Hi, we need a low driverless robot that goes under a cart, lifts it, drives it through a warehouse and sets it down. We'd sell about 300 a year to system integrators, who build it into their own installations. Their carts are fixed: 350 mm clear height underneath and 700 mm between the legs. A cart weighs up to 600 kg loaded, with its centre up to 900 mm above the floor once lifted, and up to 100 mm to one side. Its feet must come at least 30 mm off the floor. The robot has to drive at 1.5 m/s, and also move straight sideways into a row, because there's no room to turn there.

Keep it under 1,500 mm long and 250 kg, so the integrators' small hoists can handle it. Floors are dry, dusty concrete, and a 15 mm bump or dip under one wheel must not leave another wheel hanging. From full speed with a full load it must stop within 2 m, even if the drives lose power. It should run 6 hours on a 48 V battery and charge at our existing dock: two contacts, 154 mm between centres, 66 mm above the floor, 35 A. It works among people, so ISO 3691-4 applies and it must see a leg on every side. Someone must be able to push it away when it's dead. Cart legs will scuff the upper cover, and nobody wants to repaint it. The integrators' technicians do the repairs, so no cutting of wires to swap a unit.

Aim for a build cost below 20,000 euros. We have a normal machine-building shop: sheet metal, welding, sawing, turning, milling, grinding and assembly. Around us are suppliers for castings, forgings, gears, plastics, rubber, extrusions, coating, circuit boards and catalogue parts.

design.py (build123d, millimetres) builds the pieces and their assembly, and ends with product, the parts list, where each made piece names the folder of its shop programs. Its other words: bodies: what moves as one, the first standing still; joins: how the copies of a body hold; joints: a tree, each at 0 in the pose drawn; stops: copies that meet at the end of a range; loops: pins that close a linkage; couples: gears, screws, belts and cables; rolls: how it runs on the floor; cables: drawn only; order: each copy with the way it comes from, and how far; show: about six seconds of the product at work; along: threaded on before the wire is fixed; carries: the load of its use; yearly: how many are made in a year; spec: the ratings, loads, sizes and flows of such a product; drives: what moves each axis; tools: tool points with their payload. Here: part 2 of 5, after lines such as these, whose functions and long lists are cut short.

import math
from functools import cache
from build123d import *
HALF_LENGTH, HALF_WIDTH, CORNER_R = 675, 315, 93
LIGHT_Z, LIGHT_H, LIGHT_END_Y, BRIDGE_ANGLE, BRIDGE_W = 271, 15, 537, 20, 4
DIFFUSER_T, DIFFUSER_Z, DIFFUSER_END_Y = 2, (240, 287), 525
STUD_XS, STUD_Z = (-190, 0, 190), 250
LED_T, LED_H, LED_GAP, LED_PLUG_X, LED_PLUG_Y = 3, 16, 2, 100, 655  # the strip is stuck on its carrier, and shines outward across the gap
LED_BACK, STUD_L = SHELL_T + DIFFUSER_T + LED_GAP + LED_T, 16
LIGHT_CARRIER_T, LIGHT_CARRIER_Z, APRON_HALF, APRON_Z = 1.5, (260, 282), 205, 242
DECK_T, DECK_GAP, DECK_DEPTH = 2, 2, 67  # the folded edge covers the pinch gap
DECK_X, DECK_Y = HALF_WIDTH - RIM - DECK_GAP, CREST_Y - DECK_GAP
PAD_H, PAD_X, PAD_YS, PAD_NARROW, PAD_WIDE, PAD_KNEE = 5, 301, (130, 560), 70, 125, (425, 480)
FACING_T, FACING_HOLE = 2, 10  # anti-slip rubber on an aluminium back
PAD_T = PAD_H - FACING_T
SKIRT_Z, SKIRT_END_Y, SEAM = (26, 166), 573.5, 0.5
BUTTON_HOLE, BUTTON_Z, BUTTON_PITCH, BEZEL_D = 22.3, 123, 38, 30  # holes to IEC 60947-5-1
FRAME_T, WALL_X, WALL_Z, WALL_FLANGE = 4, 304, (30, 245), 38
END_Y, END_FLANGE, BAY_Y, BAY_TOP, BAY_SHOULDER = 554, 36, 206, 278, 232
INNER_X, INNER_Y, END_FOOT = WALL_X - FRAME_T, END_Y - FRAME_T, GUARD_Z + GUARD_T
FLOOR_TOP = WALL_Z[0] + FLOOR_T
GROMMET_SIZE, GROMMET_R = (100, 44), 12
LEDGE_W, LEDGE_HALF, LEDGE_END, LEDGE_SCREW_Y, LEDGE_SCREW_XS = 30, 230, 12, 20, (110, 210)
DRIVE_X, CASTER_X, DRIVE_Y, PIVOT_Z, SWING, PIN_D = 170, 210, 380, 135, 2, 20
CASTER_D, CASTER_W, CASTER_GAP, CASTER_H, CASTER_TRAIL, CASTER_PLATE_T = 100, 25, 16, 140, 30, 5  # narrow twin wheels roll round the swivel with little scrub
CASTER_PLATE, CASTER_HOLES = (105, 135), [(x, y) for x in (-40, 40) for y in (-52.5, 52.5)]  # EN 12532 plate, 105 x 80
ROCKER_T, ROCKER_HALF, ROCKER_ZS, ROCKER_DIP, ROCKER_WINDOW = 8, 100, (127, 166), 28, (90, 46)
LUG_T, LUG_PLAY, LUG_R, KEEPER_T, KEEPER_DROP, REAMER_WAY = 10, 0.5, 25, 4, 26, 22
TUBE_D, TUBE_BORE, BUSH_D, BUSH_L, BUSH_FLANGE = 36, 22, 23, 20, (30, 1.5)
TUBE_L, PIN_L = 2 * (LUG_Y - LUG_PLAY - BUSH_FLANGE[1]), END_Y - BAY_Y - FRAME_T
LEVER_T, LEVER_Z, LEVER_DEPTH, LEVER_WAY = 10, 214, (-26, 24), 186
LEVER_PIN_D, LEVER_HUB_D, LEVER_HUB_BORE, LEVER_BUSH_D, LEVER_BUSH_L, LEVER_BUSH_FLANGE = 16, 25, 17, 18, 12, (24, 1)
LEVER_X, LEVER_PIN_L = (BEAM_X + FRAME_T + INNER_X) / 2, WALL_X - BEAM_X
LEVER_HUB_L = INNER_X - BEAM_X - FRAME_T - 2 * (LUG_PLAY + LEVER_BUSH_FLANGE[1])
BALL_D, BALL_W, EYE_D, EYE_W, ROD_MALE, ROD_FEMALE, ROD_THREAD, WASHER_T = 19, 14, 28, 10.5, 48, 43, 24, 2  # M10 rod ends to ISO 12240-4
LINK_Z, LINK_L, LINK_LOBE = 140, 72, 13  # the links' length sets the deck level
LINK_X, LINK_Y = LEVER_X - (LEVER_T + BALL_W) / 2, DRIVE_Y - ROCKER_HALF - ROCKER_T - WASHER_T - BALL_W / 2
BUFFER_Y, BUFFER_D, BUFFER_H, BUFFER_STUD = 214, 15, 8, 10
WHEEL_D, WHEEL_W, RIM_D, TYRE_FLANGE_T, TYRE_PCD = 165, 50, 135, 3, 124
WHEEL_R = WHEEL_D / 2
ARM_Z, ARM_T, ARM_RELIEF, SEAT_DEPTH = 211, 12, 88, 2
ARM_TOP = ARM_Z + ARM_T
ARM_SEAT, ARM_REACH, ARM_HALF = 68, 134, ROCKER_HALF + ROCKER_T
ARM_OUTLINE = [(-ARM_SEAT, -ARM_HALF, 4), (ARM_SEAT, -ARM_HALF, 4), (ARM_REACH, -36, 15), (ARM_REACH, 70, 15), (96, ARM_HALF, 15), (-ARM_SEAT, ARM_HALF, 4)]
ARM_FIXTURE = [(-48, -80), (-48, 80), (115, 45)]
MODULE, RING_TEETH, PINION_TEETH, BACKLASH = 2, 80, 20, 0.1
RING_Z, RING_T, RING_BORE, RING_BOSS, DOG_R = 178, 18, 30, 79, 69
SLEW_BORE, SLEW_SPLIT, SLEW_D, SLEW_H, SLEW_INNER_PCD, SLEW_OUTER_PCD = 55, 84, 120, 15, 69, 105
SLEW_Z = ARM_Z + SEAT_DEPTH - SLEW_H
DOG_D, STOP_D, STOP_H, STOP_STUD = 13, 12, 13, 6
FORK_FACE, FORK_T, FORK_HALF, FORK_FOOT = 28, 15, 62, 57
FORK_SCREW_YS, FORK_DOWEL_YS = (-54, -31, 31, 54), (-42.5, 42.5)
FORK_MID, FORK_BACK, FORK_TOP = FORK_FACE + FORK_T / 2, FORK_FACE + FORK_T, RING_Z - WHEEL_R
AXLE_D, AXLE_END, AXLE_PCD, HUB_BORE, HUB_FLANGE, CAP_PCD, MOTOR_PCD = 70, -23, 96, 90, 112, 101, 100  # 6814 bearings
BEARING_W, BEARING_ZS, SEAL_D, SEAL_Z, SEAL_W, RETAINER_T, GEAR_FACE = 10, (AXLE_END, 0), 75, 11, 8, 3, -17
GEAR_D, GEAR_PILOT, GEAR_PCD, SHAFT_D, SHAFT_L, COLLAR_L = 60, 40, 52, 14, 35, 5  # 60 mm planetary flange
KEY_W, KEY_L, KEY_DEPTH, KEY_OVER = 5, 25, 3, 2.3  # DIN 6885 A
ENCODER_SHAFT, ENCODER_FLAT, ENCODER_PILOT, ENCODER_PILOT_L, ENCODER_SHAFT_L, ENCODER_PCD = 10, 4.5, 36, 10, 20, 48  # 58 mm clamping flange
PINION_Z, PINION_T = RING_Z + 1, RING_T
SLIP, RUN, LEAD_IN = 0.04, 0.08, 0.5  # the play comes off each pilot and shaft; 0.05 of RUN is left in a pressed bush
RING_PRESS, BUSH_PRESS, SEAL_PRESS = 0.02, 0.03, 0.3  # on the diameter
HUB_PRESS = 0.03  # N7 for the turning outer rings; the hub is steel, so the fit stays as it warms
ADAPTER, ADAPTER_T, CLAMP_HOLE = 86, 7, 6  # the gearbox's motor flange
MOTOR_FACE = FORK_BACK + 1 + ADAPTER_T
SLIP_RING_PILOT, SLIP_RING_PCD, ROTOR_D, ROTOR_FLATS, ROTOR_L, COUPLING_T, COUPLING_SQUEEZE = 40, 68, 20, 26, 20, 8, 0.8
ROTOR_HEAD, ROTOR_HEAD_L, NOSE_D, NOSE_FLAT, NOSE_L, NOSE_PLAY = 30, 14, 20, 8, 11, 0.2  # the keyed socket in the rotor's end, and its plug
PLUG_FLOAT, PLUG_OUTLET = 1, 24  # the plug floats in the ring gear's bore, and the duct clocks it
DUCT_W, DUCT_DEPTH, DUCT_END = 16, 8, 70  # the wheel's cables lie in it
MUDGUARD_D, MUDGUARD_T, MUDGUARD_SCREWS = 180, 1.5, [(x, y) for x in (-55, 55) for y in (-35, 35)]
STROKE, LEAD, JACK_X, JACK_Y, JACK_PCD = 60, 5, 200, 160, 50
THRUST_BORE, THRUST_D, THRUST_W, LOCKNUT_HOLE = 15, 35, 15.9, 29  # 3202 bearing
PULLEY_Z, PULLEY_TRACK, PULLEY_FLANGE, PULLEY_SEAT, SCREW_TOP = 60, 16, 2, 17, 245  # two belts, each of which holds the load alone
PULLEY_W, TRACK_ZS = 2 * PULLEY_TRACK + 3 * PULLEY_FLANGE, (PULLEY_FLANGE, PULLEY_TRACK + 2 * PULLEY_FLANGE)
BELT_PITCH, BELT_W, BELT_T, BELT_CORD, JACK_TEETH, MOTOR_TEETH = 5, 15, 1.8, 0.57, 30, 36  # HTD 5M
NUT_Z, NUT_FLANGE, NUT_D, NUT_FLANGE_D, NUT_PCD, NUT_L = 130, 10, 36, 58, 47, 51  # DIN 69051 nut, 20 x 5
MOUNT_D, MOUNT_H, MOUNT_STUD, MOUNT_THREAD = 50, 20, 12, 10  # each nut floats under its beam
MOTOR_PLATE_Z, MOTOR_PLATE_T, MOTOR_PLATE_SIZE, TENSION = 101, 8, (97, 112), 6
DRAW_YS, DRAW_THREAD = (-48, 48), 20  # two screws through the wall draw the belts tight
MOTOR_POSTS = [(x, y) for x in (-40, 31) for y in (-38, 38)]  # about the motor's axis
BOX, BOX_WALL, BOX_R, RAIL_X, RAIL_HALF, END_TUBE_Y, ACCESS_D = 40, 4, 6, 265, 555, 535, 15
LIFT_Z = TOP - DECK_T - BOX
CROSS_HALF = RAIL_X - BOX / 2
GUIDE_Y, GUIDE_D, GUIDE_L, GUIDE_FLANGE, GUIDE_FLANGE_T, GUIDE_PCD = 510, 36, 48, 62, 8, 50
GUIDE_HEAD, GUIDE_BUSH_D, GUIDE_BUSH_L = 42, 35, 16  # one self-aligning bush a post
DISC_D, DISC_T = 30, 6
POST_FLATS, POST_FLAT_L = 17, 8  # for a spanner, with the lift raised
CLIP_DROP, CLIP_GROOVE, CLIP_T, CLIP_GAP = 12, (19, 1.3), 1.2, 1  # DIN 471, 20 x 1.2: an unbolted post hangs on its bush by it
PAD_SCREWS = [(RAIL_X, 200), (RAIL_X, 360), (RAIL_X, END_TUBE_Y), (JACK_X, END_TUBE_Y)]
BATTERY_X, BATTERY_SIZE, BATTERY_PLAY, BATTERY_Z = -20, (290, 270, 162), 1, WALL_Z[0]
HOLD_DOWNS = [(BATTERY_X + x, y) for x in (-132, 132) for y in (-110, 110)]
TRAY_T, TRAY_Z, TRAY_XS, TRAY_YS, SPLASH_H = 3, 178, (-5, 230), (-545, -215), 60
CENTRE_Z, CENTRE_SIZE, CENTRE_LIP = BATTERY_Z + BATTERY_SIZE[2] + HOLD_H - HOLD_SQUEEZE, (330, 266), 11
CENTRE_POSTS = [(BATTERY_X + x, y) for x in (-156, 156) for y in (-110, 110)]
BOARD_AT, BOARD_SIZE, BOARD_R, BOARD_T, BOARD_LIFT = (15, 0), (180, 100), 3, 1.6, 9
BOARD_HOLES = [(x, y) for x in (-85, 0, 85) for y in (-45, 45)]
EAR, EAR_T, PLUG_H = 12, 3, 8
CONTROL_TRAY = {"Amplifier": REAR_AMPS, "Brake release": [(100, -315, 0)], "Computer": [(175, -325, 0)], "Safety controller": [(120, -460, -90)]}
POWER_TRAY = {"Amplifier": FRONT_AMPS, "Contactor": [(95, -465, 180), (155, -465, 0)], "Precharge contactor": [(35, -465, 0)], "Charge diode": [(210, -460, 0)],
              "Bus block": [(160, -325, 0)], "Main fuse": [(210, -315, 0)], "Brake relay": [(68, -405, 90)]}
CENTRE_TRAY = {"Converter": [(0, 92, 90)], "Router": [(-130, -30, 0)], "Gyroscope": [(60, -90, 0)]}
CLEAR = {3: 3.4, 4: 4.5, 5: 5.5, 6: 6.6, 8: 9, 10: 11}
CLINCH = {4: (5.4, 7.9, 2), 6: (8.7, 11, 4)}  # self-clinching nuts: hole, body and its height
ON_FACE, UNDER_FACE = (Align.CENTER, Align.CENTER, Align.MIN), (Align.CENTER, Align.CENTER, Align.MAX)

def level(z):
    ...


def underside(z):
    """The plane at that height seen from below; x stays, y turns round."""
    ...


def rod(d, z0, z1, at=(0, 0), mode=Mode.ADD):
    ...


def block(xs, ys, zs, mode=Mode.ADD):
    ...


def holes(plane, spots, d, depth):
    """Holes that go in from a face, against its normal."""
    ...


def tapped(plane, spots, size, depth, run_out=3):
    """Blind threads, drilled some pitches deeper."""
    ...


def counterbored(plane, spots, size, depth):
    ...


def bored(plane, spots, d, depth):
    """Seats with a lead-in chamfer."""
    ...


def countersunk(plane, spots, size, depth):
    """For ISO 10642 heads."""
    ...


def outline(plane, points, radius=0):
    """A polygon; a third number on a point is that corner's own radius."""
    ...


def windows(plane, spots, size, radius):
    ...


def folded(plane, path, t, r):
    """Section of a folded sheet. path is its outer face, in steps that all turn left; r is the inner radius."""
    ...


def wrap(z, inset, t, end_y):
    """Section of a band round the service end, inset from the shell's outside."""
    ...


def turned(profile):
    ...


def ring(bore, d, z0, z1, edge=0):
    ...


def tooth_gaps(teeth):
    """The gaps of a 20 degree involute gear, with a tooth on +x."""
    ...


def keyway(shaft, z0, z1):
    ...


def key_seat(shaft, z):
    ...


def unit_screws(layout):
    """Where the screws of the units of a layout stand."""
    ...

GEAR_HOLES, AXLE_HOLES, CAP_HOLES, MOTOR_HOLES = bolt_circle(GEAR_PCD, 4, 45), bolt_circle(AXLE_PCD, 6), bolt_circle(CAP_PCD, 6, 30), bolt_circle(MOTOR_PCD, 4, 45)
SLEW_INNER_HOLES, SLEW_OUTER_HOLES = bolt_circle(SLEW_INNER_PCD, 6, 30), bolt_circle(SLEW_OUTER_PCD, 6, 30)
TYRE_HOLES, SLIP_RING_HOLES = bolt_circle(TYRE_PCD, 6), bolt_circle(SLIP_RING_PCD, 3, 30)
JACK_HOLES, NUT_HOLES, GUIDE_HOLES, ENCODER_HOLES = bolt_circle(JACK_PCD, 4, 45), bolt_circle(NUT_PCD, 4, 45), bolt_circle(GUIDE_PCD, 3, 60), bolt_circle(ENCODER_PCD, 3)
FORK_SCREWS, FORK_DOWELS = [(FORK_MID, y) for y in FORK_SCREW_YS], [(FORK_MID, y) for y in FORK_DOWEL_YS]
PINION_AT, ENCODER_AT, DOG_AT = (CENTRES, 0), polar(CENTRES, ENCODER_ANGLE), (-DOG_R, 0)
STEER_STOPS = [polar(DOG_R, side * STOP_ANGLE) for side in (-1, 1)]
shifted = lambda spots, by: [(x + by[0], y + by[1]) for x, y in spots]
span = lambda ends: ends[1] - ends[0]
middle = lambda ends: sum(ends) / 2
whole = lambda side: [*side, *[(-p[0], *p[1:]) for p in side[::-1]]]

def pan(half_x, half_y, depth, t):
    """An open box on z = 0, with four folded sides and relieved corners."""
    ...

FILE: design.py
@cache
def make_light_carrier():
    """Stands behind the diffuser on the same studs, and takes the strip's heat. Its arms pass above the frame."""
    face = Plane.XZ.offset(HALF_LENGTH - LED_BACK)
    low, high = LIGHT_CARRIER_Z
    with BuildPart() as carrier:
        extrude(wrap(low, LED_BACK, LIGHT_CARRIER_T, DIFFUSER_END_Y), high - low)
        extrude(outline(face, whole([(APRON_HALF, low), (APRON_HALF, APRON_Z, 4)])), -LIGHT_CARRIER_T)
        holes(face, [(x, STUD_Z) for x in STUD_XS], 5.5, LIGHT_CARRIER_T)
        holes(face, [(LED_PLUG_X, LIGHT_Z)], 14, LIGHT_CARRIER_T)
    return carrier.part


ALL_PAD_SCREWS = [(sx * x, sy * y) for sx in (-1, 1) for sy in (-1, 1) for x, y in PAD_SCREWS]


@cache
def make_deck():
    """Face down, as it is folded."""
    with BuildPart() as deck:
        pan(DECK_X, DECK_Y, DECK_DEPTH, DECK_T)
        holes(level(DECK_T), ALL_PAD_SCREWS, CLEAR[5], DECK_T)
        holes(level(DECK_T), [(0, 0)], BUTTON_HOLE, DECK_T)
    return deck.part


PAD_OUTLINE = [(x, y, 5) for x, y in ((PAD_X, PAD_YS[0]), (PAD_X, PAD_YS[1]), (PAD_X - PAD_WIDE, PAD_YS[1]), (PAD_X - PAD_WIDE, PAD_KNEE[1]),
                                      (PAD_X - PAD_NARROW, PAD_KNEE[0]), (PAD_X - PAD_NARROW, PAD_YS[0]))]


@cache
def make_pad_facing():
    """Turned over, it serves the left pads too. The pads' screws pass through it."""
    with BuildPart() as facing:
        extrude(outline(Plane.XY, PAD_OUTLINE), FACING_T)
        holes(level(FACING_T), PAD_SCREWS, FACING_HOLE, FACING_T)
    return facing.part


@cache
def make_right_pad():
    with BuildPart() as pad:
        extrude(outline(Plane.XY, PAD_OUTLINE), PAD_T)
        countersunk(level(PAD_T), PAD_SCREWS, 4, PAD_T)
    return pad.part


@cache
def make_left_pad():
    with BuildPart() as pad:
        add(mirror(make_right_pad(), Plane.YZ, mode=Mode.PRIVATE))
    return pad.part


# ================================================================ rockers
@cache
def make_rocker_cheek():
    """About the pivot; y is up, and the drive wheel lies toward -x. Both ends take a link, so that one rocker serves front and rear."""
    low, high, seat, eye = (z - PIVOT_Z for z in (*ROCKER_ZS, ARM_Z, LINK_Z))
    tip, lobe = LINK_X + LINK_LOBE, eye + LINK_LOBE
    # The belly tapers out toward the caster; on the other side it ends short, where the wheel's motor passes under it.
    foot = [(-tip, low, 12), (-ROCKER_DIP - 12, low, 20), *whole([(8 - ROCKER_DIP, -ROCKER_DIP, 20)]), (CASTER_X, low, 60), (tip, low, 12)]
    back = [(tip, lobe, 12), (CASTER_X, high, 60), (-20, high, 30), (ARM_SEAT - DRIVE_X, seat), (-ARM_SEAT - DRIVE_X, seat), (-LINK_X + 25, lobe, 10), (-tip, lobe, 12)]
    with BuildPart() as cheek:
        extrude(outline(Plane.XY, [*foot, *back]), ROCKER_T)
        extrude(windows(Plane.XY, [(-DRIVE_X, (low + seat) / 2)], ROCKER_WINDOW, 15), ROCKER_T, mode=Mode.SUBTRACT)
        holes(level(ROCKER_T), [(0, 0)], TUBE_D, ROCKER_T)
        holes(level(ROCKER_T), [(-LINK_X, eye), (LINK_X, eye)], 10, ROCKER_T)
    return cheek.part


@cache
def make_caster_bridge():
    """About the caster's axis."""
    with BuildPart() as bridge:
        Box(CASTER_PLATE[0], 2 * ROCKER_HALF, ROCKER_T, align=ON_FACE)
        holes(level(ROCKER_T), CASTER_HOLES, CLEAR[10], ROCKER_T)
    return bridge.part


LEVER_EYE = LINK_Z + LINK_L - LEVER_Z
LEVER_BACK = LEVER_EYE + LINK_LOBE
LEVER_TOP = Plane((0, LEVER_BACK, 0), x_dir=(1, 0, 0), z_dir=(0, 1, 0))
BUFFERS = [(-BUFFER_Y, 0), (BUFFER_Y, 0)]


@cache
def make_balance_lever():
    """About its pivot; y is up."""
    tip = LINK_Y + LINK_LOBE
    half = [(25, LEVER_DEPTH[0], 100), (tip, LEVER_EYE - LINK_LOBE, 12), (tip, LEVER_BACK, 12), (BUFFER_Y - BUFFER_D, LEVER_BACK, 100), (25, LEVER_DEPTH[1], 100)]
    with BuildPart() as lever:
        extrude(outline(Plane.XY, whole(half)), LEVER_T / 2, both=True)
        holes(level(LEVER_T / 2), [(0, 0)], LEVER_HUB_D, LEVER_T)
        holes(level(LEVER_T / 2), [(-LINK_Y, LEVER_EYE), (LINK_Y, LEVER_EYE)], 10, LEVER_T)
        tapped(LEVER_TOP, BUFFERS, 4, BUFFER_STUD + 2)
    return lever.part


@cache
def make_lever_hub():
    with BuildPart() as hub:
        rod(LEVER_HUB_D, 0, LEVER_HUB_L)
        for end in (level(LEVER_HUB_L), underside(0)):
            bored(end, [(0, 0)], LEVER_BUSH_D, LEVER_HUB_L)
    return hub.part


@cache
def make_swing_arm():
    """The rocker's top plate, about the steering axis, underside on z = 0."""
    top = level(ARM_T)
    with BuildPart() as arm:
        extrude(outline(Plane.XY, ARM_OUTLINE), ARM_T)
        bored(underside(0), [(0, 0)], SLEW_D, SEAT_DEPTH)
        holes(underside(0), [(0, 0)], ARM_RELIEF, SEAT_DEPTH + 1)
        holes(top, SLEW_OUTER_HOLES, CLEAR[5], ARM_T)
        bored(top, [(0, 0)], SLIP_RING_PILOT, ARM_T)
        holes(top, SLIP_RING_HOLES, 4, ARM_T)
        bored(top, [PINION_AT], GEAR_PILOT, ARM_T)
        holes(top, shifted(GEAR_HOLES, PINION_AT), CLEAR[5], ARM_T)
        bored(top, [ENCODER_AT], ENCODER_PILOT, ARM_T)
        holes(top, shifted(ENCODER_HOLES, ENCODER_AT), CLEAR[3], ARM_T)
        holes(top, STEER_STOPS, STOP_STUD, ARM_T)
        holes(top, ARM_FIXTURE, CLEAR[8], ARM_T)
    return arm.part


@cache
def make_pivot_tube():
    with BuildPart() as tube:
        rod(TUBE_D, 0, TUBE_L)
        holes(level(TUBE_L), [(0, 0)], TUBE_BORE, TUBE_L)
        for end in (level(TUBE_L), underside(0)):
            bored(end, [(0, 0)], BUSH_D, BUSH_L + 4)
    return tube.part


def shaft_profile(d, length):
    return [(0, 0), (d / 2, 0, 1), (d / 2, length, 1), (0, length)]


PIVOT_PIN, LEVER_PIN, PIN_THREAD = shaft_profile(PIN_D - RUN, PIN_L), shaft_profile(LEVER_PIN_D - RUN, LEVER_PIN_L), 14


@cache
def make_pivot_pin():
    with BuildPart() as pin:
        revolve(turned(PIVOT_PIN), Axis.Z)
        tapped(level(PIN_L), [(0, 0)], 6, PIN_THREAD)
    return pin.part


@cache
def make_lever_pin():
    with BuildPart() as pin:
        revolve(turned(LEVER_PIN), Axis.Z)
        tapped(level(LEVER_PIN_L), [(0, 0)], 6, PIN_THREAD)
    return pin.part


@cache
def make_keeper_plate():
    with BuildPart() as keeper:
        with BuildSketch():
            SlotCenterPoint((0, -KEEPER_DROP / 2), (0, 0), 20)
        extrude(amount=KEEPER_T)
        holes(level(KEEPER_T), [(0, 0), (0, -KEEPER_DROP)], CLEAR[6], KEEPER_T)
    return keeper.part


# ================================================================ drive module
tip_radius = lambda teeth: MODULE * (teeth + 2) / 2
RING_SEAT, MUDGUARD_THREAD = SLEW_Z - RING_Z, 9
DOWEL_D, DOWEL_SLOT_L, DOWEL_SLOT_DEPTH = 5, 6, 9  # one dowel stands in a hole, the other in a slot that points at it
RING_GEAR = [(RING_BORE / 2, 0, 2), (tip_radius(RING_TEETH), 0), (tip_radius(RING_TEETH), RING_T), (RING_BOSS / 2, RING_T), (RING_BOSS / 2, RING_SEAT),
             ((SLEW_BORE - SLIP) / 2, RING_SEAT), ((SLEW_BORE - SLIP) / 2, RING_SEAT + 4, 0.8), (RING_BORE / 2, RING_SEAT + 4, 1)]


def dowel_slot():
    with BuildSketch() as slot:
        with Locations(FORK_DOWELS[1]):
            SlotOverall(DOWEL_SLOT_L, DOWEL_D, rotation=90)
    return slot.sketch


@cache
def make_ring_gear():
    with BuildPart() as gear:
        revolve(turned(RING_GEAR), Axis.Z)
        extrude(tooth_gaps(RING_TEETH), RING_T, dir=(0, 0, 1), mode=Mode.SUBTRACT)
        holes(level(RING_SEAT), SLEW_INNER_HOLES, 5, RING_SEAT)
        counterbored(level(RING_T), FORK_SCREWS, 8, RING_T)
        holes(level(RING_T), FORK_DOWELS[:1], DOWEL_D, RING_T)
        extrude(dowel_slot(), DOWEL_SLOT_DEPTH, mode=Mode.SUBTRACT)
        holes(level(RING_T), [DOG_AT], 8, RING_T)
        with BuildSketch():
            SlotCenterPoint(((DUCT_END - DUCT_W / 2) / 2, 0), (0, 0), DUCT_W)
        extrude(amount=DUCT_DEPTH, mode=Mode.SUBTRACT)
        tapped(underside(0), MUDGUARD_SCREWS, 4, MUDGUARD_THREAD)
    return gear.part


@cache
def make_mudguard():
    """Lies between the tyre and the ring gear's teeth, closes the cable duct and carries the rotor plug. The motor's plug passes its opening."""
    near, far, y, outlet = FORK_FACE - SEAM, FORK_BACK + SEAM, FORK_HALF + SEAM, DUCT_W / 2 + 2
    half = [(near, y), (far, y), (far, outlet, 2), (DUCT_END + 6, outlet, 4)]
    with BuildPart() as guard:
        rod(MUDGUARD_D, -MUDGUARD_T, 0)
        extrude(outline(Plane.XY, [*half, *[(p[0], -p[1], *p[2:]) for p in half[::-1]]]), -MUDGUARD_T, mode=Mode.SUBTRACT)
        holes(Plane.XY, MUDGUARD_SCREWS, CLEAR[4], MUDGUARD_T)
    return guard.part


@cache
def make_slip_ring_coupling():
    """Rubber, squeezed into the slewing bearing; it turns the slip ring's rotor by its flats without side load."""
    with BuildPart() as coupling:
        with BuildSketch():
            Circle((ROTOR_HEAD - COUPLING_SQUEEZE) / 2)
            Rectangle(ROTOR_FLATS - COUPLING_SQUEEZE, ROTOR_HEAD, mode=Mode.INTERSECT)
        rod(SLEW_BORE + COUPLING_SQUEEZE, 0, COUPLING_T)
        extrude(amount=COUPLING_T, mode=Mode.SUBTRACT)
    return coupling.part


PINION_L, PINION_RECESS = ARM_TOP - COLLAR_L - PINION_Z, ARM_TOP - SHAFT_L - PINION_Z - 1
PINION = [(10, 0, 0.5), (tip_radius(PINION_TEETH), 0), (tip_radius(PINION_TEETH), PINION_T), (SHAFT_D, PINION_T), (SHAFT_D, PINION_L, 1),
          (SHAFT_D / 2, PINION_L, 0.5), (SHAFT_D / 2, PINION_RECESS), (10, PINION_RECESS)]


@cache
def make_steering_pinion():
    with BuildPart() as pinion:
        revolve(turned(PINION), Axis.Z)
        extrude(tooth_gaps(PINION_TEETH), PINION_T, dir=(0, 0, 1), mode=Mode.SUBTRACT)
        keyway(SHAFT_D, 0, PINION_L)
    return pinion.part


ENCODER_FACE, ENCODER_HUB_L, ENCODER_HUB_R = 10, 24, 12
ENCODER_PINION = [(ENCODER_SHAFT / 2, 0), (tip_radius(PINION_TEETH), 0), (tip_radius(PINION_TEETH), ENCODER_FACE), (ENCODER_HUB_R, ENCODER_FACE), (ENCODER_HUB_R, ENCODER_HUB_L, 0.5),
                  (ENCODER_SHAFT / 2, ENCODER_HUB_L, 0.5)]
ENCODER_PINION_Z, ENCODER_SET_Z = RING_Z + RING_T - ENCODER_FACE, 17


@cache
def make_encoder_pinion():
    with BuildPart() as pinion:
        revolve(turned(ENCODER_PINION), Axis.Z)
        extrude(tooth_gaps(PINION_TEETH), ENCODER_FACE, dir=(0, 0, 1), mode=Mode.SUBTRACT)
        holes(Plane.YZ.offset(ENCODER_HUB_R), [(0, ENCODER_SET_Z)], 4, ENCODER_HUB_R)
    return pinion.part


FORK_OUTLINE = whole([(FORK_HALF, -FORK_FOOT, 48), (FORK_HALF, FORK_TOP)])
FORK_THREAD, DOWEL_DEPTH = 18, 10


@cache
def make_fork_plate():
    """About the axle; y is up, and z = 0 faces the wheel."""
    back, edge = level(FORK_T), Plane((0, FORK_TOP, FORK_T / 2), x_dir=(1, 0, 0), z_dir=(0, 1, 0))
    with BuildPart() as fork:
        extrude(outline(Plane.XY, FORK_OUTLINE), FORK_T)
        bored(back, [(0, 0)], AXLE_D, FORK_T)
        bored(underside(0), [(0, 0)], AXLE_D, FORK_T)
        counterbored(back, AXLE_HOLES, 6, FORK_T)
        tapped(edge, [(x, 0) for x in FORK_SCREW_YS], 8, FORK_THREAD)
        holes(edge, [(x, 0) for x in FORK_DOWEL_YS], DOWEL_D, DOWEL_DEPTH)
    return fork.part


AXLE_FLANGE_Z = FORK_FACE - 8
STUB_AXLE = [(GEAR_PILOT / 2, AXLE_END, 0.5), (AXLE_D / 2, AXLE_END, 1), (AXLE_D / 2, BEARING_W), (SEAL_D / 2, BEARING_W, 0.8), (SEAL_D / 2, AXLE_FLANGE_Z), (HUB_FLANGE / 2, AXLE_FLANGE_Z, 0.5),
             (HUB_FLANGE / 2, FORK_FACE, 0.5), ((AXLE_D - SLIP) / 2, FORK_FACE), ((AXLE_D - SLIP) / 2, FORK_FACE + 5, 0.8), (GEAR_D / 2 + 1, FORK_FACE + 5, 0.8), (GEAR_D / 2 + 1, GEAR_FACE), (GEAR_PILOT / 2, GEAR_FACE, 0.5)]


@cache
def make_stub_axle():
    """Along the axle, from the middle of the tyre."""
    with BuildPart() as axle:
        revolve(turned(STUB_AXLE), Axis.Z)
        holes(level(FORK_FACE), AXLE_HOLES, 6, FORK_FACE - AXLE_FLANGE_Z)
        holes(level(GEAR_FACE), GEAR_HOLES, CLEAR[5], GEAR_FACE - AXLE_END)
    return axle.part


@cache
def make_bearing_retainer():
    with BuildPart() as retainer:
        rod(SEAL_D, 0, RETAINER_T)
        holes(level(RETAINER_T), [(0, 0)], 24, RETAINER_T)
        holes(level(RETAINER_T), GEAR_HOLES, CLEAR[5], RETAINER_T)
    return retainer.part


SPACER_L = BEARING_ZS[1] - BEARING_ZS[0] - BEARING_W
BEARING_SPACER = [(AXLE_D / 2 + 0.2, 0, 0.3), (SEAL_D / 2 + 0.5, 0, 0.3), (SEAL_D / 2 + 0.5, SPACER_L, 0.3), (AXLE_D / 2 + 0.2, SPACER_L, 0.3)]


@cache
def make_bearing_spacer():
    with BuildPart() as spacer:
        revolve(turned(BEARING_SPACER), Axis.Z)
    return spacer.part


HUB_RECESS, HUB_THREAD, HUB_SEAT = SEAL_Z + SEAL_W, 12, (HUB_BORE - HUB_PRESS) / 2
WHEEL_HUB = [(HUB_FLANGE / 2, -WHEEL_W / 2, 0.5), ((RIM_D - SLIP) / 2, -WHEEL_W / 2, 1), ((RIM_D - SLIP) / 2, WHEEL_W / 2, 1), (HUB_FLANGE / 2 + 2, WHEEL_W / 2, 0.5), (HUB_FLANGE / 2 + 2, HUB_RECESS), (HUB_SEAT, HUB_RECESS, 0.8),
             (HUB_SEAT, 0), (HUB_BORE / 2 - 3, 0), (HUB_BORE / 2 - 3, AXLE_END + BEARING_W), (HUB_SEAT, AXLE_END + BEARING_W), (HUB_SEAT, AXLE_END, 0.8), (HUB_FLANGE / 2, AXLE_END)]


@cache
def make_wheel_hub():
    with BuildPart() as hub:
        revolve(turned(WHEEL_HUB), Axis.Z)
        tapped(underside(AXLE_END), CAP_HOLES, 5, HUB_THREAD)
        tapped(underside(-WHEEL_W / 2), TYRE_HOLES, 5, HUB_THREAD)
    return hub.part


CAP_FLANGE, CAP_ROOM, CAP_END = 6, AXLE_END - 9, GEAR_FACE - SHAFT_L - 1
CAP_SET_Z = CAP_END + 7
DRIVE_CAP = [(SHAFT_D / 2, CAP_END, 0.5), (16, CAP_END, 1), (16, CAP_ROOM - 6), (HUB_BORE / 2, CAP_ROOM - 6, 2), (HUB_BORE / 2, AXLE_END - CAP_FLANGE), ((HUB_FLANGE - SLIP) / 2, AXLE_END - CAP_FLANGE, 0.5),
             ((HUB_FLANGE - SLIP) / 2, AXLE_END, 0.5), (40, AXLE_END, 0.5), (40, CAP_ROOM), (SHAFT_D / 2, CAP_ROOM, 0.5)]


@cache
def make_drive_cap():
    with BuildPart() as cap:
        revolve(turned(DRIVE_CAP), Axis.Z)
        keyway(SHAFT_D, CAP_END, CAP_ROOM)
        holes(Plane.XZ.offset(16), [(0, CAP_SET_Z)], 5, 16)
        holes(level(AXLE_END), CAP_HOLES, CLEAR[5], CAP_FLANGE)
    return cap.part


# ================================================================ lift
THRUST_SEAT, HOUSING_THREAD = (THRUST_D - RING_PRESS) / 2, 14
SCREW_HOUSING = [(THRUST_SEAT, 0, 0.5), (32, 0, 0.5), (32, 22, 1), (LOCKNUT_HOLE / 2, 22, 0.5), (LOCKNUT_HOLE / 2, THRUST_W), (THRUST_SEAT, THRUST_W)]


@cache
def make_screw_housing():
    with BuildPart() as housing:
        revolve(turned(SCREW_HOUSING), Axis.Z)
        tapped(underside(0), JACK_HOLES, 6, HOUSING_THREAD)
    return housing.part


SLEEVE_Z = NUT_Z + NUT_FLANGE
SLEEVE_L, SLEEVE_FOOT, SLEEVE_BORE, SLEEVE_DEPTH, SLEEVE_THREAD = LIFT_Z - MOUNT_H - SLEEVE_Z, 20, 24, SCREW_TOP + 2 - SLEEVE_Z, 13
NUT_SLEEVE = [(NUT_D / 2, 0, 0.8), (NUT_FLANGE_D / 2, 0, 0.5), (NUT_FLANGE_D / 2, SLEEVE_FOOT, 1), (23, SLEEVE_FOOT), (23, SLEEVE_L, 1), (0, SLEEVE_L), (0, SLEEVE_DEPTH),
              (SLEEVE_BORE / 2, SLEEVE_DEPTH), (SLEEVE_BORE / 2, NUT_L - NUT_FLANGE + 2), (NUT_D / 2, NUT_L - NUT_FLANGE + 2)]


@cache
def make_nut_sleeve():
    with BuildPart() as sleeve:
        revolve(turned(NUT_SLEEVE), Axis.Z)
        holes(level(SLEEVE_L), [(0, 0)], 8, SLEEVE_L - SLEEVE_DEPTH)
        tapped(underside(0), NUT_HOLES, 6, SLEEVE_THREAD)
    return sleeve.part


GUIDE_Z = LIFT_Z - GUIDE_L
GUIDE_SEAT, GUIDE_BORE, GUIDE_BUSH_Z = WALL_Z[1] - GUIDE_Z, PIN_D + 2, GUIDE_L - CLIP_DROP - CLIP_GAP - GUIDE_BUSH_L
BUSH_SEAT, BUSH_WAY = (GUIDE_BUSH_D - BUSH_PRESS) / 2, GUIDE_BUSH_D / 2 + 0.3
GUIDE_HOUSING = [(GUIDE_BORE / 2, 0), (GUIDE_D / 2, 0, 1), (GUIDE_D / 2, GUIDE_SEAT), (GUIDE_FLANGE / 2, GUIDE_SEAT, 0.5), (GUIDE_FLANGE / 2, GUIDE_SEAT + GUIDE_FLANGE_T, 0.5),
                 (GUIDE_HEAD / 2, GUIDE_SEAT + GUIDE_FLANGE_T), (GUIDE_HEAD / 2, GUIDE_L, 0.5), (BUSH_WAY, GUIDE_L, 0.3), (BUSH_WAY, GUIDE_BUSH_Z + GUIDE_BUSH_L + 1), (BUSH_SEAT, GUIDE_BUSH_Z + GUIDE_BUSH_L), (BUSH_SEAT, GUIDE_BUSH_Z),
                 (GUIDE_BUSH_D / 2 - 3, GUIDE_BUSH_Z), (GUIDE_BUSH_D / 2 - 3, GUIDE_BUSH_Z - 2), (GUIDE_BORE / 2, GUIDE_BUSH_Z - 2)]


@cache
def make_guide_housing():
    with BuildPart() as housing:
        revolve(turned(GUIDE_HOUSING), Axis.Z)
        holes(level(GUIDE_SEAT + GUIDE_FLANGE_T), GUIDE_HOLES, CLEAR[4], GUIDE_FLANGE_T)
    return housing.part


GUIDE_POST_L, GUIDE_THREAD = GUIDE_L + STROKE, 18
GUIDE_POST, CLIP_Z = shaft_profile(PIN_D - RUN, GUIDE_POST_L), GUIDE_POST_L - CLIP_DROP


@cache
def make_guide_post():
    with BuildPart() as post:
        revolve(turned(GUIDE_POST), Axis.Z)
        revolve(ring(CLIP_GROOVE[0], PIN_D + 1, CLIP_Z, CLIP_Z + CLIP_GROOVE[1]), Axis.Z, mode=Mode.SUBTRACT)
        for side in (-1, 1):
            block((-PIN_D, PIN_D), (side * POST_FLATS / 2, side * PIN_D), (GUIDE_POST_L - POST_FLAT_L, GUIDE_POST_L), Mode.SUBTRACT)
        for end in (level(GUIDE_POST_L), underside(0)):
            tapped(end, [(0, 0)], 8, GUIDE_THREAD)
    return post.part


@cache
def make_stop_disc():
    with BuildPart() as disc:
        rod(DISC_D, 0, DISC_T)
        holes(level(DISC_T), [(0, 0)], CLEAR[8], DISC_T)
    return disc.part


MOTOR_PLATE_X = middle([x for x, y in MOTOR_POSTS[1:3]])
MOTOR_PLATE_EDGE = Plane.YZ.offset(MOTOR_PLATE_X + MOTOR_PLATE_SIZE[0] / 2)


@cache
def make_motor_plate():
    """About the lift motor's axis. It slides in its slots as the draw screws tension the belts."""
    with BuildPart() as plate:
        with BuildSketch():
            with Locations((MOTOR_PLATE_X, 0)):
                RectangleRounded(*MOTOR_PLATE_SIZE, 4)
            with Locations(*MOTOR_POSTS):
                SlotCenterToCenter(TENSION, CLEAR[6], mode=Mode.SUBTRACT)
        extrude(amount=MOTOR_PLATE_T)
        holes(level(MOTOR_PLATE_T), [(0, 0)], GEAR_PILOT + 0.4, MOTOR_PLATE_T)
        countersunk(underside(0), GEAR_HOLES, 5, MOTOR_PLATE_T)
        tapped(MOTOR_PLATE_EDGE, [(y, MOTOR_PLATE_T / 2) for y in DRAW_YS], 4, DRAW_THREAD)
    return plate.part


def box_tube(half, pad_screws, bolts):
    """Along x. The pads' screws go into the top wall; the bolts bear on the bottom wall, under access holes."""
    with BuildSketch(Plane.YZ) as section:
        RectangleRounded(BOX, BOX, BOX_R)
        RectangleRounded(BOX - 2 * BOX_WALL, BOX - 2 * BOX_WALL, BOX_R - BOX_WALL, mode=Mode.SUBTRACT)
    extrude(section.sketch, half, both=True)
    pairs = lambda xs: [(side * x, 0) for x in xs for side in (-1, 1)]
    if pad_screws:
        holes(level(BOX / 2), pairs(pad_screws), 4, BOX_WALL)
    if bolts:
        holes(level(BOX / 2), pairs(bolts), ACCESS_D, BOX_WALL)
        holes(underside(-BOX / 2), pairs(bolts), CLEAR[8], BOX_WALL)


RAIL_SCREWS = [y for x, y in PAD_SCREWS if x == RAIL_X]


@cache
def make_lift_rail():
    with BuildPart() as rail:
        box_tube(RAIL_HALF, RAIL_SCREWS, [GUIDE_Y])
    return rail.part


@cache
def make_lift_beam():
    with BuildPart() as beam:
        box_tube(CROSS_HALF, [], [JACK_X])
    return beam.part


@cache
def make_lift_end_tube():
    with BuildPart() as tube:
        box_tube(CROSS_HALF, [JACK_X], [])
    return tube.part

# ================================================================ trays and board
def tray_holes(layout, fixings, size):
    holes(level(TRAY_T), fixings, CLEAR[size], TRAY_T)
    holes(level(TRAY_T), unit_screws(layout), CLINCH[4][0], TRAY_T)


TRAY_FIXINGS = [(x, y) for x in LEDGE_SCREW_XS for y in (LEDGE_SCREW_Y - INNER_Y, -BAY_Y - FRAME_T - LEDGE_SCREW_Y)]


def end_tray(layout):
    """Its edge toward the drive wheel is turned up as a splash wall."""
    extrude(folded(Plane.XZ.offset(-TRAY_YS[1]), [(TRAY_XS[0], SPLASH_H), (TRAY_XS[0], 0), (TRAY_XS[1], 0)], TRAY_T, TRAY_T + 1), span(TRAY_YS))
    tray_holes(layout, TRAY_FIXINGS, 5)


@cache
def make_control_tray():
    with BuildPart() as plate:
        end_tray(CONTROL_TRAY)
    return plate.part


@cache
def make_power_tray():
    with BuildPart() as plate:
        end_tray(POWER_TRAY)
    return plate.part


@cache
def make_centre_tray():
    """It is also the battery's retaining plate; two lips stiffen it against the buffers."""
    half_x, half_y = (v / 2 for v in CENTRE_SIZE)
    with BuildPart() as plate:
        section = [(half_y, -CENTRE_LIP), (half_y, TRAY_T), (-half_y, TRAY_T), (-half_y, -CENTRE_LIP)]
        extrude(folded(Plane.YZ.offset(BATTERY_X), section, TRAY_T, TRAY_T + 1), half_x, both=True)
        tray_holes(CENTRE_TRAY, CENTRE_POSTS, 6)
        holes(level(TRAY_T), HOLD_DOWNS, CLEAR[4], TRAY_T)
        holes(level(TRAY_T), shifted(BOARD_HOLES, BOARD_AT), 4.2, TRAY_T)  # clinch standoffs
    return plate.part


@cache
def make_distribution_board():
    with BuildPart() as board:
        extrude(windows(Plane.XY, [(0, 0)], BOARD_SIZE, BOARD_R), BOARD_T)
        holes(level(BOARD_T), BOARD_HOLES, 3.2, BOARD_T)
    return board.part


# ================================================================ bought parts: fasteners
HEAD_D = {"ISO4762": {3: 5.5, 4: 7, 5: 8.5, 6: 10, 8: 13, 10: 16}, "ISO7380": {3: 5.7, 4: 7.6, 5: 9.5, 6: 10.5, 8: 14}}
NUT_SIZES = {"ISO10511 M4": (4, 7, 5), "ISO7040 M10": (10, 16, 11.4), "ISO4035 M10": (10, 16, 5), "ISO4035 M12x1": (12, 18, 6), "M22": (22, 27, 4)}


def hexagon(flats, z0, z1, mode=Mode.ADD):
    with BuildSketch(level(z0)) as section:
        RegularPolygon(flats / 2, 6, major_radius=False)
    extrude(section.sketch, z1 - z0, mode=mode)


@cache
def make_screw(name):
    kind, size = name.split()
    d, length = map(int, size[1:].split("x"))
    tip = [(0, -length), (d / 2, -length, min(0.12 * d, 0.6))]
    with BuildPart() as screw:
        if kind == "ISO4762":
            r, top = HEAD_D[kind][d] / 2, d
            revolve(turned([*tip, (d / 2, 0), (r, 0), (r, top, 0.1 * d), (0, top)]), Axis.Z)
        elif kind == "ISO7380":
            r, top = HEAD_D[kind][d] / 2, 0.55 * d
            revolve(turned([*tip, (d / 2, 0), (r, 0), (r, 0.15 * top), (0.8 * r, 0.6 * top), (0.42 * r, top), (0, top)]), Axis.Z)
        elif kind == "ISO10642":
            top = 0
            revolve(turned([*tip, (d / 2, -0.62 * d), (1.12 * d, 0), (0, 0)]), Axis.Z)
        else:
            top = 0
            revolve(turned([*tip, (d / 2, 0), (0, 0)]), Axis.Z)
        if kind == "ISO4017":
            hexagon(1.6 * d, 0, 0.64 * d)
        else:
            hexagon((0.8 if kind == "ISO4762" else 0.55) * d, top - (0.5 if kind == "ISO4762" else 0.35) * d, top, Mode.SUBTRACT)
    return screw.part


@cache
def make_nut(name):
    d, flats, height = NUT_SIZES[name]
    with BuildPart() as nut:
        hexagon(flats, 0, min(height, 0.84 * d))
        rod(0.93 * flats, 0, height)
        holes(level(height), [(0, 0)], d, height)
    return nut.part


@cache
def make_clinch_nut(size):
    shank, d, height = CLINCH[size]
    with BuildPart() as nut:
        rod(d, 0, height)
        rod(shank, -0.9, 0)
        holes(level(height), [(0, 0)], size, height + 0.9)
    return nut.part


@cache
def make_ring(bore, d, height, edge=0):
    """Washers, bushes, bearing rings, seals and buffers, standing on z = 0."""
    with BuildPart() as part:
        revolve(ring(bore, d, 0, height, edge), Axis.Z)
    return part.part


@cache
def make_pin(d, length):
    with BuildPart() as pin:
        revolve(turned([(0, 0), (d / 2, 0, 0.5), (d / 2, length, 0.5), (0, length)]), Axis.Z)
    return pin.part


SPACER_STUD, SPACER_THREAD, NUT_FLATS = 6, 14, {4: 7, 6: 10}


@cache
def make_spacer(size, length):
    with BuildPart() as spacer:
        hexagon(NUT_FLATS[size], 0, length)
        rod(size, -SPACER_STUD, 0)
        holes(level(length), [(0, 0)], size, SPACER_THREAD)
    return spacer.part


@cache
def make_key():
    """As it lies in a shaft whose flank is at x = 0."""
    with BuildPart() as key:
        with BuildSketch(Plane.YZ.offset(-KEY_DEPTH)):
            SlotOverall(KEY_L, KEY_W, rotation=90)
        extrude(amount=KEY_W)
    return key.part


@cache
def make_circlip():
    """DIN 471, as it sits in its groove."""
    with BuildPart() as clip:
        with BuildSketch():
            with Locations((-0.6, 0)):
                Circle(CLIP_GROOVE[0] / 2 + 2)
            eyes = [(CLIP_GROOVE[0] / 2 + 1.6, side * 3.4) for side in (-1, 1)]
            with Locations(*eyes):
                Circle(2.3)
                Circle(1, mode=Mode.SUBTRACT)
            Circle(CLIP_GROOVE[0] / 2, mode=Mode.SUBTRACT)
            Rectangle(PIN_D, 3, align=(Align.MIN, Align.CENTER), mode=Mode.SUBTRACT)
        extrude(amount=CLIP_T)
    return clip.part


@cache
def make_grommet():
    with BuildPart() as grommet:
        extrude(windows(Plane.XY, [(0, 0)], GROMMET_SIZE, GROMMET_R), -FRAME_T)
        extrude(windows(level(-FRAME_T), [(0, 0)], [v + 1.6 for v in GROMMET_SIZE], GROMMET_R + 0.8), -2)  # barb
        extrude(windows(Plane.XY, [(0, 0)], [v + 6 for v in GROMMET_SIZE], GROMMET_R + 3), 2)
        extrude(windows(Plane.XY, [(0, 0)], [v - 4 for v in GROMMET_SIZE], GROMMET_R - 2), 10, both=True, mode=Mode.SUBTRACT)
    return grommet.part


# ================================================================ bought parts: running gear
KEY_Z, SHAFT_THREAD, GEAR_THREAD = -20, 13, 9
WHEEL_GEAR_L, LIFT_GEAR_L, ANGLE_GEAR_Z = MOTOR_FACE - GEAR_FACE, 70, 47
MOTOR_L, BRAKE_L, MOTOR_ENCODER_L, MOTOR_FLANGE_T, MOTOR_SHAFT_L = 66, 26, 10, 7, 28
WHEEL_PLUG_Z, WHEEL_PLUG_H, MOTOR_PILOT = 70, 52, 50


def plugs(plane, spots, height=PLUG_H, size=(9, 9)):
    extrude(windows(plane, spots, size, 1.5), height)


def gear_flange(length):
    rod(GEAR_D, 0, length)
    rod(GEAR_PILOT - SLIP, -3, 0)
    rod(50, 10, min(length - 4, 50), mode=Mode.SUBTRACT)
    rod(17.4, -3, 10, mode=Mode.SUBTRACT)
    holes(underside(0), GEAR_HOLES, 5, GEAR_THREAD)


@cache
def make_gear_case(length):
    with BuildPart() as case:
        gear_flange(length)
    return case.part


@cache
def make_wheel_gear():
    """The motor is spigoted and bolted to its square flange."""
    back = level(WHEEL_GEAR_L)
    with BuildPart() as case:
        extrude(windows(back, [(0, 0)], (ADAPTER, ADAPTER), 8), -ADAPTER_T)
        gear_flange(WHEEL_GEAR_L)
        holes(back, [(0, 0)], 22, WHEEL_GEAR_L - 20)
        bored(back, [(0, 0)], MOTOR_PILOT, 4)
        holes(back, MOTOR_HOLES, 5, ADAPTER_T)
        holes(Plane.XZ.offset(GEAR_D / 2), [(0, WHEEL_GEAR_L - 12)], CLAMP_HOLE, GEAR_D / 2)  # a key reaches the clamp hub
    return case.part


@cache
def make_angle_gear_case():
    with BuildPart() as case:
        extrude(windows(level(ANGLE_GEAR_Z), [(0, 0)], (GEAR_D, GEAR_D), 6), GEAR_D / 2, both=True)
        gear_flange(ANGLE_GEAR_Z)
    return case.part


@cache
def make_gear_output():
    with BuildPart() as output:
        revolve(turned([(0, -SHAFT_L), (SHAFT_D / 2, -SHAFT_L, 0.5), (SHAFT_D / 2, -COLLAR_L), (8.5, -COLLAR_L), (8.5, 11), (24, 11), (24, 28), (0, 28)]), Axis.Z)
        key_seat(SHAFT_D, KEY_Z)
        holes(underside(-SHAFT_L), [(0, 0)], 5, SHAFT_THREAD)
    return output.part


@cache
def make_gear_input():
    """The sun's clamp hub."""
    with BuildPart() as hub:
        rod(21, 28.5, WHEEL_GEAR_L - 5)
        holes(level(WHEEL_GEAR_L), [(0, 0)], SHAFT_D, MOTOR_SHAFT_L + 2)
    return hub.part


@cache
def make_wheel_motor():
    with BuildPart() as motor:
        extrude(windows(Plane.XY, [(0, 0)], (ADAPTER, ADAPTER), 8), MOTOR_FLANGE_T)
        revolve(turned([(0, -3), ((MOTOR_PILOT - SLIP) / 2, -3, 0.5), ((MOTOR_PILOT - SLIP) / 2, 0), (41, 0), (41, MOTOR_L, 1), (0, MOTOR_L)]), Axis.Z)
        plugs(Plane((0, 36, WHEEL_PLUG_Z - MOTOR_FACE), x_dir=(1, 0, 0), z_dir=(0, 1, 0)), [(0, 0)], WHEEL_PLUG_H - 36, (26, 16))
        rod(47, 10, MOTOR_L - 10, mode=Mode.SUBTRACT)
        rod(SHAFT_D + 0.4, -3, MOTOR_L, mode=Mode.SUBTRACT)
        holes(level(MOTOR_FLANGE_T), MOTOR_HOLES, CLEAR[5], MOTOR_FLANGE_T)
    return motor.part


@cache
def make_wheel_rotor():
    with BuildPart() as rotor:
        rod(SHAFT_D, -MOTOR_SHAFT_L, MOTOR_L + BRAKE_L + 6)
        rod(46, 12, MOTOR_L - 12)
        rod(48, MOTOR_L + 4, MOTOR_L + 9)  # brake disc
    return rotor.part


@cache
def make_wheel_brake():
    with BuildPart() as brake:
        revolve(turned([(25, 0), (31, 0), (31, BRAKE_L, 2), (8, BRAKE_L), (8, 9.3), (25, 9.3)]), Axis.Z)
    return brake.part


@cache
def make_wheel_encoder():
    with BuildPart() as encoder:
        revolve(turned([(8, 0), (20, 0), (20, MOTOR_ENCODER_L, 3), (0, MOTOR_ENCODER_L), (0, 7), (8, 7)]), Axis.Z)
    return encoder.part


@cache
def make_servo(length, side):
    """A 60 mm servo along z, with its two plugs on that side of x."""
    with BuildPart() as servo:
        extrude(windows(Plane.XY, [(0, 0)], (GEAR_D, GEAR_D), 10), length - 18)
        revolve(turned([(0, 0), (27, 0), (27, length, 3), (0, length)]), Axis.Z)
        plugs(Plane.YZ.offset(side * GEAR_D / 2), [(0, length - 45), (0, length - 25)], side * 10, (14, 14))
    return servo.part


@cache
def make_tyre():
    """It slides onto the hub, and is bolted by the flange of its steel band."""
    side, band, lip = WHEEL_W / 2, RIM_D / 2 + 2, HUB_FLANGE / 2 + 1
    with BuildPart() as tyre:
        revolve(outline(Plane.XZ, [(lip, -side), (lip, -side - TYRE_FLANGE_T), (band, -side - TYRE_FLANGE_T), (band, -side), (WHEEL_R, -side, 5), (WHEEL_R, side, 5),
                                   (RIM_D / 2, side), (RIM_D / 2, -side)]), Axis.Z)
        holes(level(-side), TYRE_HOLES, CLEAR[5], TYRE_FLANGE_T)
    return tyre.part


@cache
def make_slewing_inner():
    with BuildPart() as inner:
        revolve(ring(SLEW_BORE, SLEW_SPLIT, 0, SLEW_H), Axis.Z)
        counterbored(level(SLEW_H), SLEW_INNER_HOLES, 5, SLEW_H)
    return inner.part


@cache
def make_slewing_outer():
    with BuildPart() as outer:
        revolve(ring(SLEW_SPLIT + 0.2, SLEW_D - SLIP, 0, SLEW_H, 0.6), Axis.Z)
        holes(level(SLEW_H), SLEW_OUTER_HOLES, 5, SLEW_H)
    return outer.part


ENCODER_R, ENCODER_H, ENCODER_PLUG_Z = 29, 50, 42


@cache
def make_steering_encoder():
    bore, pilot = ENCODER_SHAFT / 2 + 0.2, (ENCODER_PILOT - SLIP) / 2
    with BuildPart() as encoder:
        revolve(turned([(bore, -ENCODER_PILOT_L), (pilot, -ENCODER_PILOT_L, 0.5), (pilot, 0), (ENCODER_R, 0), (ENCODER_R, ENCODER_H, 2), (0, ENCODER_H), (0, 10.5), (bore, 10.5)]), Axis.Z)
        plugs(Plane.YZ, [(0, ENCODER_PLUG_Z)], ENCODER_R + PLUG_H)
        holes(underside(0), ENCODER_HOLES, 3, 6)
    return encoder.part


@cache
def make_encoder_shaft():
    end = -ENCODER_PILOT_L - ENCODER_SHAFT_L
    with BuildPart() as shaft:
        revolve(turned([(0, end), (ENCODER_SHAFT / 2, end, 0.3), (ENCODER_SHAFT / 2, 10), (0, 10)]), Axis.Z)
        block((ENCODER_FLAT, ENCODER_SHAFT), (-ENCODER_SHAFT, ENCODER_SHAFT), (end, end + 15), Mode.SUBTRACT)
    return shaft.part


SLIP_RING_FLANGE, SLIP_RING_REACH, SLIP_RING_PLUGS = 4, 38, {"motor": 47, "feedback": 27}


@cache
def make_slip_ring():
    bore, pilot = ROTOR_D / 2 + 0.2, (SLIP_RING_PILOT - SLIP) / 2
    with BuildPart() as stator:
        revolve(turned([(bore, -5), (pilot, -5, 0.5), (pilot, 0), (40, 0), (40, SLIP_RING_FLANGE), (28, SLIP_RING_FLANGE), (28, 65, 2), (0, 65), (0, 56), (bore, 56)]), Axis.Z)
        plugs(Plane.XZ.offset(-SLIP_RING_REACH), [(0, z) for z in SLIP_RING_PLUGS.values()], 14, (14, 14))
        holes(level(SLIP_RING_FLANGE), SLIP_RING_HOLES, CLEAR[4], SLIP_RING_FLANGE)
    return stator.part


@cache
def make_slip_ring_rotor():
    """Its lower end is a keyed socket, which mates with the rotor plug as the slip ring is lowered."""
    neck = ROTOR_HEAD_L - ROTOR_L
    with BuildPart() as rotor:
        revolve(turned([(0, -ROTOR_L), (ROTOR_HEAD / 2, -ROTOR_L, 1), (ROTOR_HEAD / 2, neck), (ROTOR_D / 2, neck), (ROTOR_D / 2, 55), (0, 55)]), Axis.Z)
        for side in (-1, 1):
            block((side * ROTOR_FLATS / 2, side * ROTOR_HEAD), (-ROTOR_HEAD, ROTOR_HEAD), (-ROTOR_L, COUPLING_T + 2 - ROTOR_L), Mode.SUBTRACT)
        with BuildSketch(level(-ROTOR_L)):
            Circle((NOSE_D + NOSE_PLAY) / 2)
            Rectangle(2 * NOSE_FLAT + NOSE_PLAY, 2 * NOSE_D, mode=Mode.INTERSECT)
            with Locations((-NOSE_D / 2, 0)):
                Rectangle(8, 3, mode=Mode.SUBTRACT)  # key
        extrude(amount=NOSE_L, mode=Mode.SUBTRACT)
    return rotor.part


@cache
def make_rotor_plug():
    """The upper end of the wheel motor's ready-made lead. It stands on the mudguard, and its two cables leave sideways in the duct."""
    face = ARM_TOP - ROTOR_L - RING_Z
    with BuildPart() as plug:
        revolve(turned([(0, face), (NOSE_D / 2, face), (NOSE_D / 2, face + NOSE_L - 1, 1), (0, face + NOSE_L - 1)]), Axis.Z)
        for side in (-1, 1):
            block((side * NOSE_FLAT, side * NOSE_D), (-NOSE_D, NOSE_D), (face, face + NOSE_L), Mode.SUBTRACT)
        block((-NOSE_D, 4 + NOSE_PLAY - NOSE_D / 2), (-1.5 - NOSE_PLAY, 1.5 + NOSE_PLAY), (face, face + NOSE_L), Mode.SUBTRACT)  # keyway
        r = (RING_BORE - PLUG_FLOAT) / 2
        revolve(turned([(0, 0), (r, 0), (r, face, 2), (0, face)]), Axis.Z)
        block((0, PLUG_OUTLET), ((PLUG_FLOAT - DUCT_W) / 2, (DUCT_W - PLUG_FLOAT) / 2), (0, DUCT_DEPTH - NOSE_PLAY))
    return plug.part


@cache
def make_buffer(d, height, stud, stud_length):
    with BuildPart() as buffer:
        rod(d, -height, 0)
        rod(stud, 0, stud_length)
    return buffer.part


@cache
def make_flanged_bush(bore, d, length, flange):
    outside = (d + BUSH_PRESS) / 2
    with BuildPart() as bush:
        revolve(turned([(bore / 2, -length), (outside, -length, 0.4), (outside, 0), (flange[0] / 2, 0), (flange[0] / 2, flange[1]), (bore / 2, flange[1], 0.4)]), Axis.Z)
    return bush.part


@cache
def make_rod_end(female):
    """About its ball; the shank runs along y."""
    shank = Plane((0, 0, 0), x_dir=(1, 0, 0), z_dir=(0, 1, 0))
    with BuildPart() as housing:
        rod(EYE_D, -EYE_W / 2, EYE_W / 2)
        with BuildSketch(shank.offset(EYE_D / 2 - 3)):
            Circle(5)
        extrude(amount=(ROD_FEMALE if female else ROD_MALE) - EYE_D / 2 + 3)
        if female:
            with BuildSketch(shank.offset(EYE_D / 2 + 1)):
                Circle(7.5)
            extrude(amount=ROD_FEMALE - EYE_D / 2 - 1)
            with BuildSketch(shank.offset(ROD_FEMALE)):
                RegularPolygon(8.5, 6, major_radius=False)
            extrude(amount=-6.5)
            holes(shank.offset(ROD_FEMALE), [(0, 0)], 10, ROD_THREAD)
        Sphere(BALL_D / 2 + 0.1, mode=Mode.SUBTRACT)
    return housing.part


@cache
def make_rod_end_ball():
    with BuildPart() as ball:
        Sphere(BALL_D / 2)
        Cylinder(BALL_D, BALL_W, mode=Mode.INTERSECT)
        Cylinder(5, BALL_W, mode=Mode.SUBTRACT)
    return ball.part


CASTER_RACE_Z = CASTER_H - CASTER_PLATE_T - 6


@cache
def make_caster_plate():
    with BuildPart() as plate:
        extrude(windows(level(CASTER_H), [(0, 0)], CASTER_PLATE, 12), -CASTER_PLATE_T)
        rod(84, CASTER_RACE_Z + 0.2, CASTER_H - CASTER_PLATE_T)
        rod(20, CASTER_RACE_Z - 10, CASTER_H - CASTER_PLATE_T)
        rod(30, CASTER_RACE_Z - 12, CASTER_RACE_Z - 8.2)
        holes(level(CASTER_H), CASTER_HOLES, CLEAR[10], CASTER_PLATE_T)
    return plate.part


@cache
def make_caster_fork():
    axle = (-CASTER_TRAIL, CASTER_D / 2)
    with BuildPart() as fork:
        rod(88, CASTER_RACE_Z - 8, CASTER_RACE_Z)
        leg = [(40, CASTER_RACE_Z - 8), (20, CASTER_RACE_Z - 8), (20, CASTER_RACE_Z - 14), (-20, CASTER_RACE_Z - 14), (-20, CASTER_RACE_Z - 8), (-40, CASTER_RACE_Z - 8),
               (axle[0] - 18, axle[1] - 16, 12), (axle[0] + 18, axle[1] - 16, 12)]
        extrude(outline(Plane.YZ, leg), CASTER_GAP / 2 - 0.2, both=True)
        with Locations(Plane.YZ.location * Pos(*axle)):
            Cylinder(6, CASTER_GAP + 2 * CASTER_W)
        holes(level(CASTER_RACE_Z), [(0, 0)], 20.2, 8)
    return fork.part


@cache
def make_caster_wheel():
    r, side = CASTER_D / 2, CASTER_W / 2
    half = [(6.05, side), (18, side), (20, 6), (34, 6), (36, side), (r, side, 6)]
    with BuildPart() as wheel:
        revolve(outline(Plane.XZ, [*half, *[(p[0], -p[1], *p[2:]) for p in half[::-1]]]), Axis.Z)
    return wheel.part


# ================================================================ bought parts: lift
THRUST_TOP, PULLEY_TOP, JACK_KEY_Z = FLOOR_TOP + THRUST_W, PULLEY_Z + PULLEY_W, PULLEY_Z + PULLEY_W / 2
LIFT_FACE = MOTOR_PLATE_Z + MOTOR_PLATE_T
PULLEY_RECESS = LIFT_FACE - SHAFT_L - 1 - PULLEY_Z
pulley_radius = lambda teeth: teeth * BELT_PITCH / 2 / math.pi - BELT_CORD
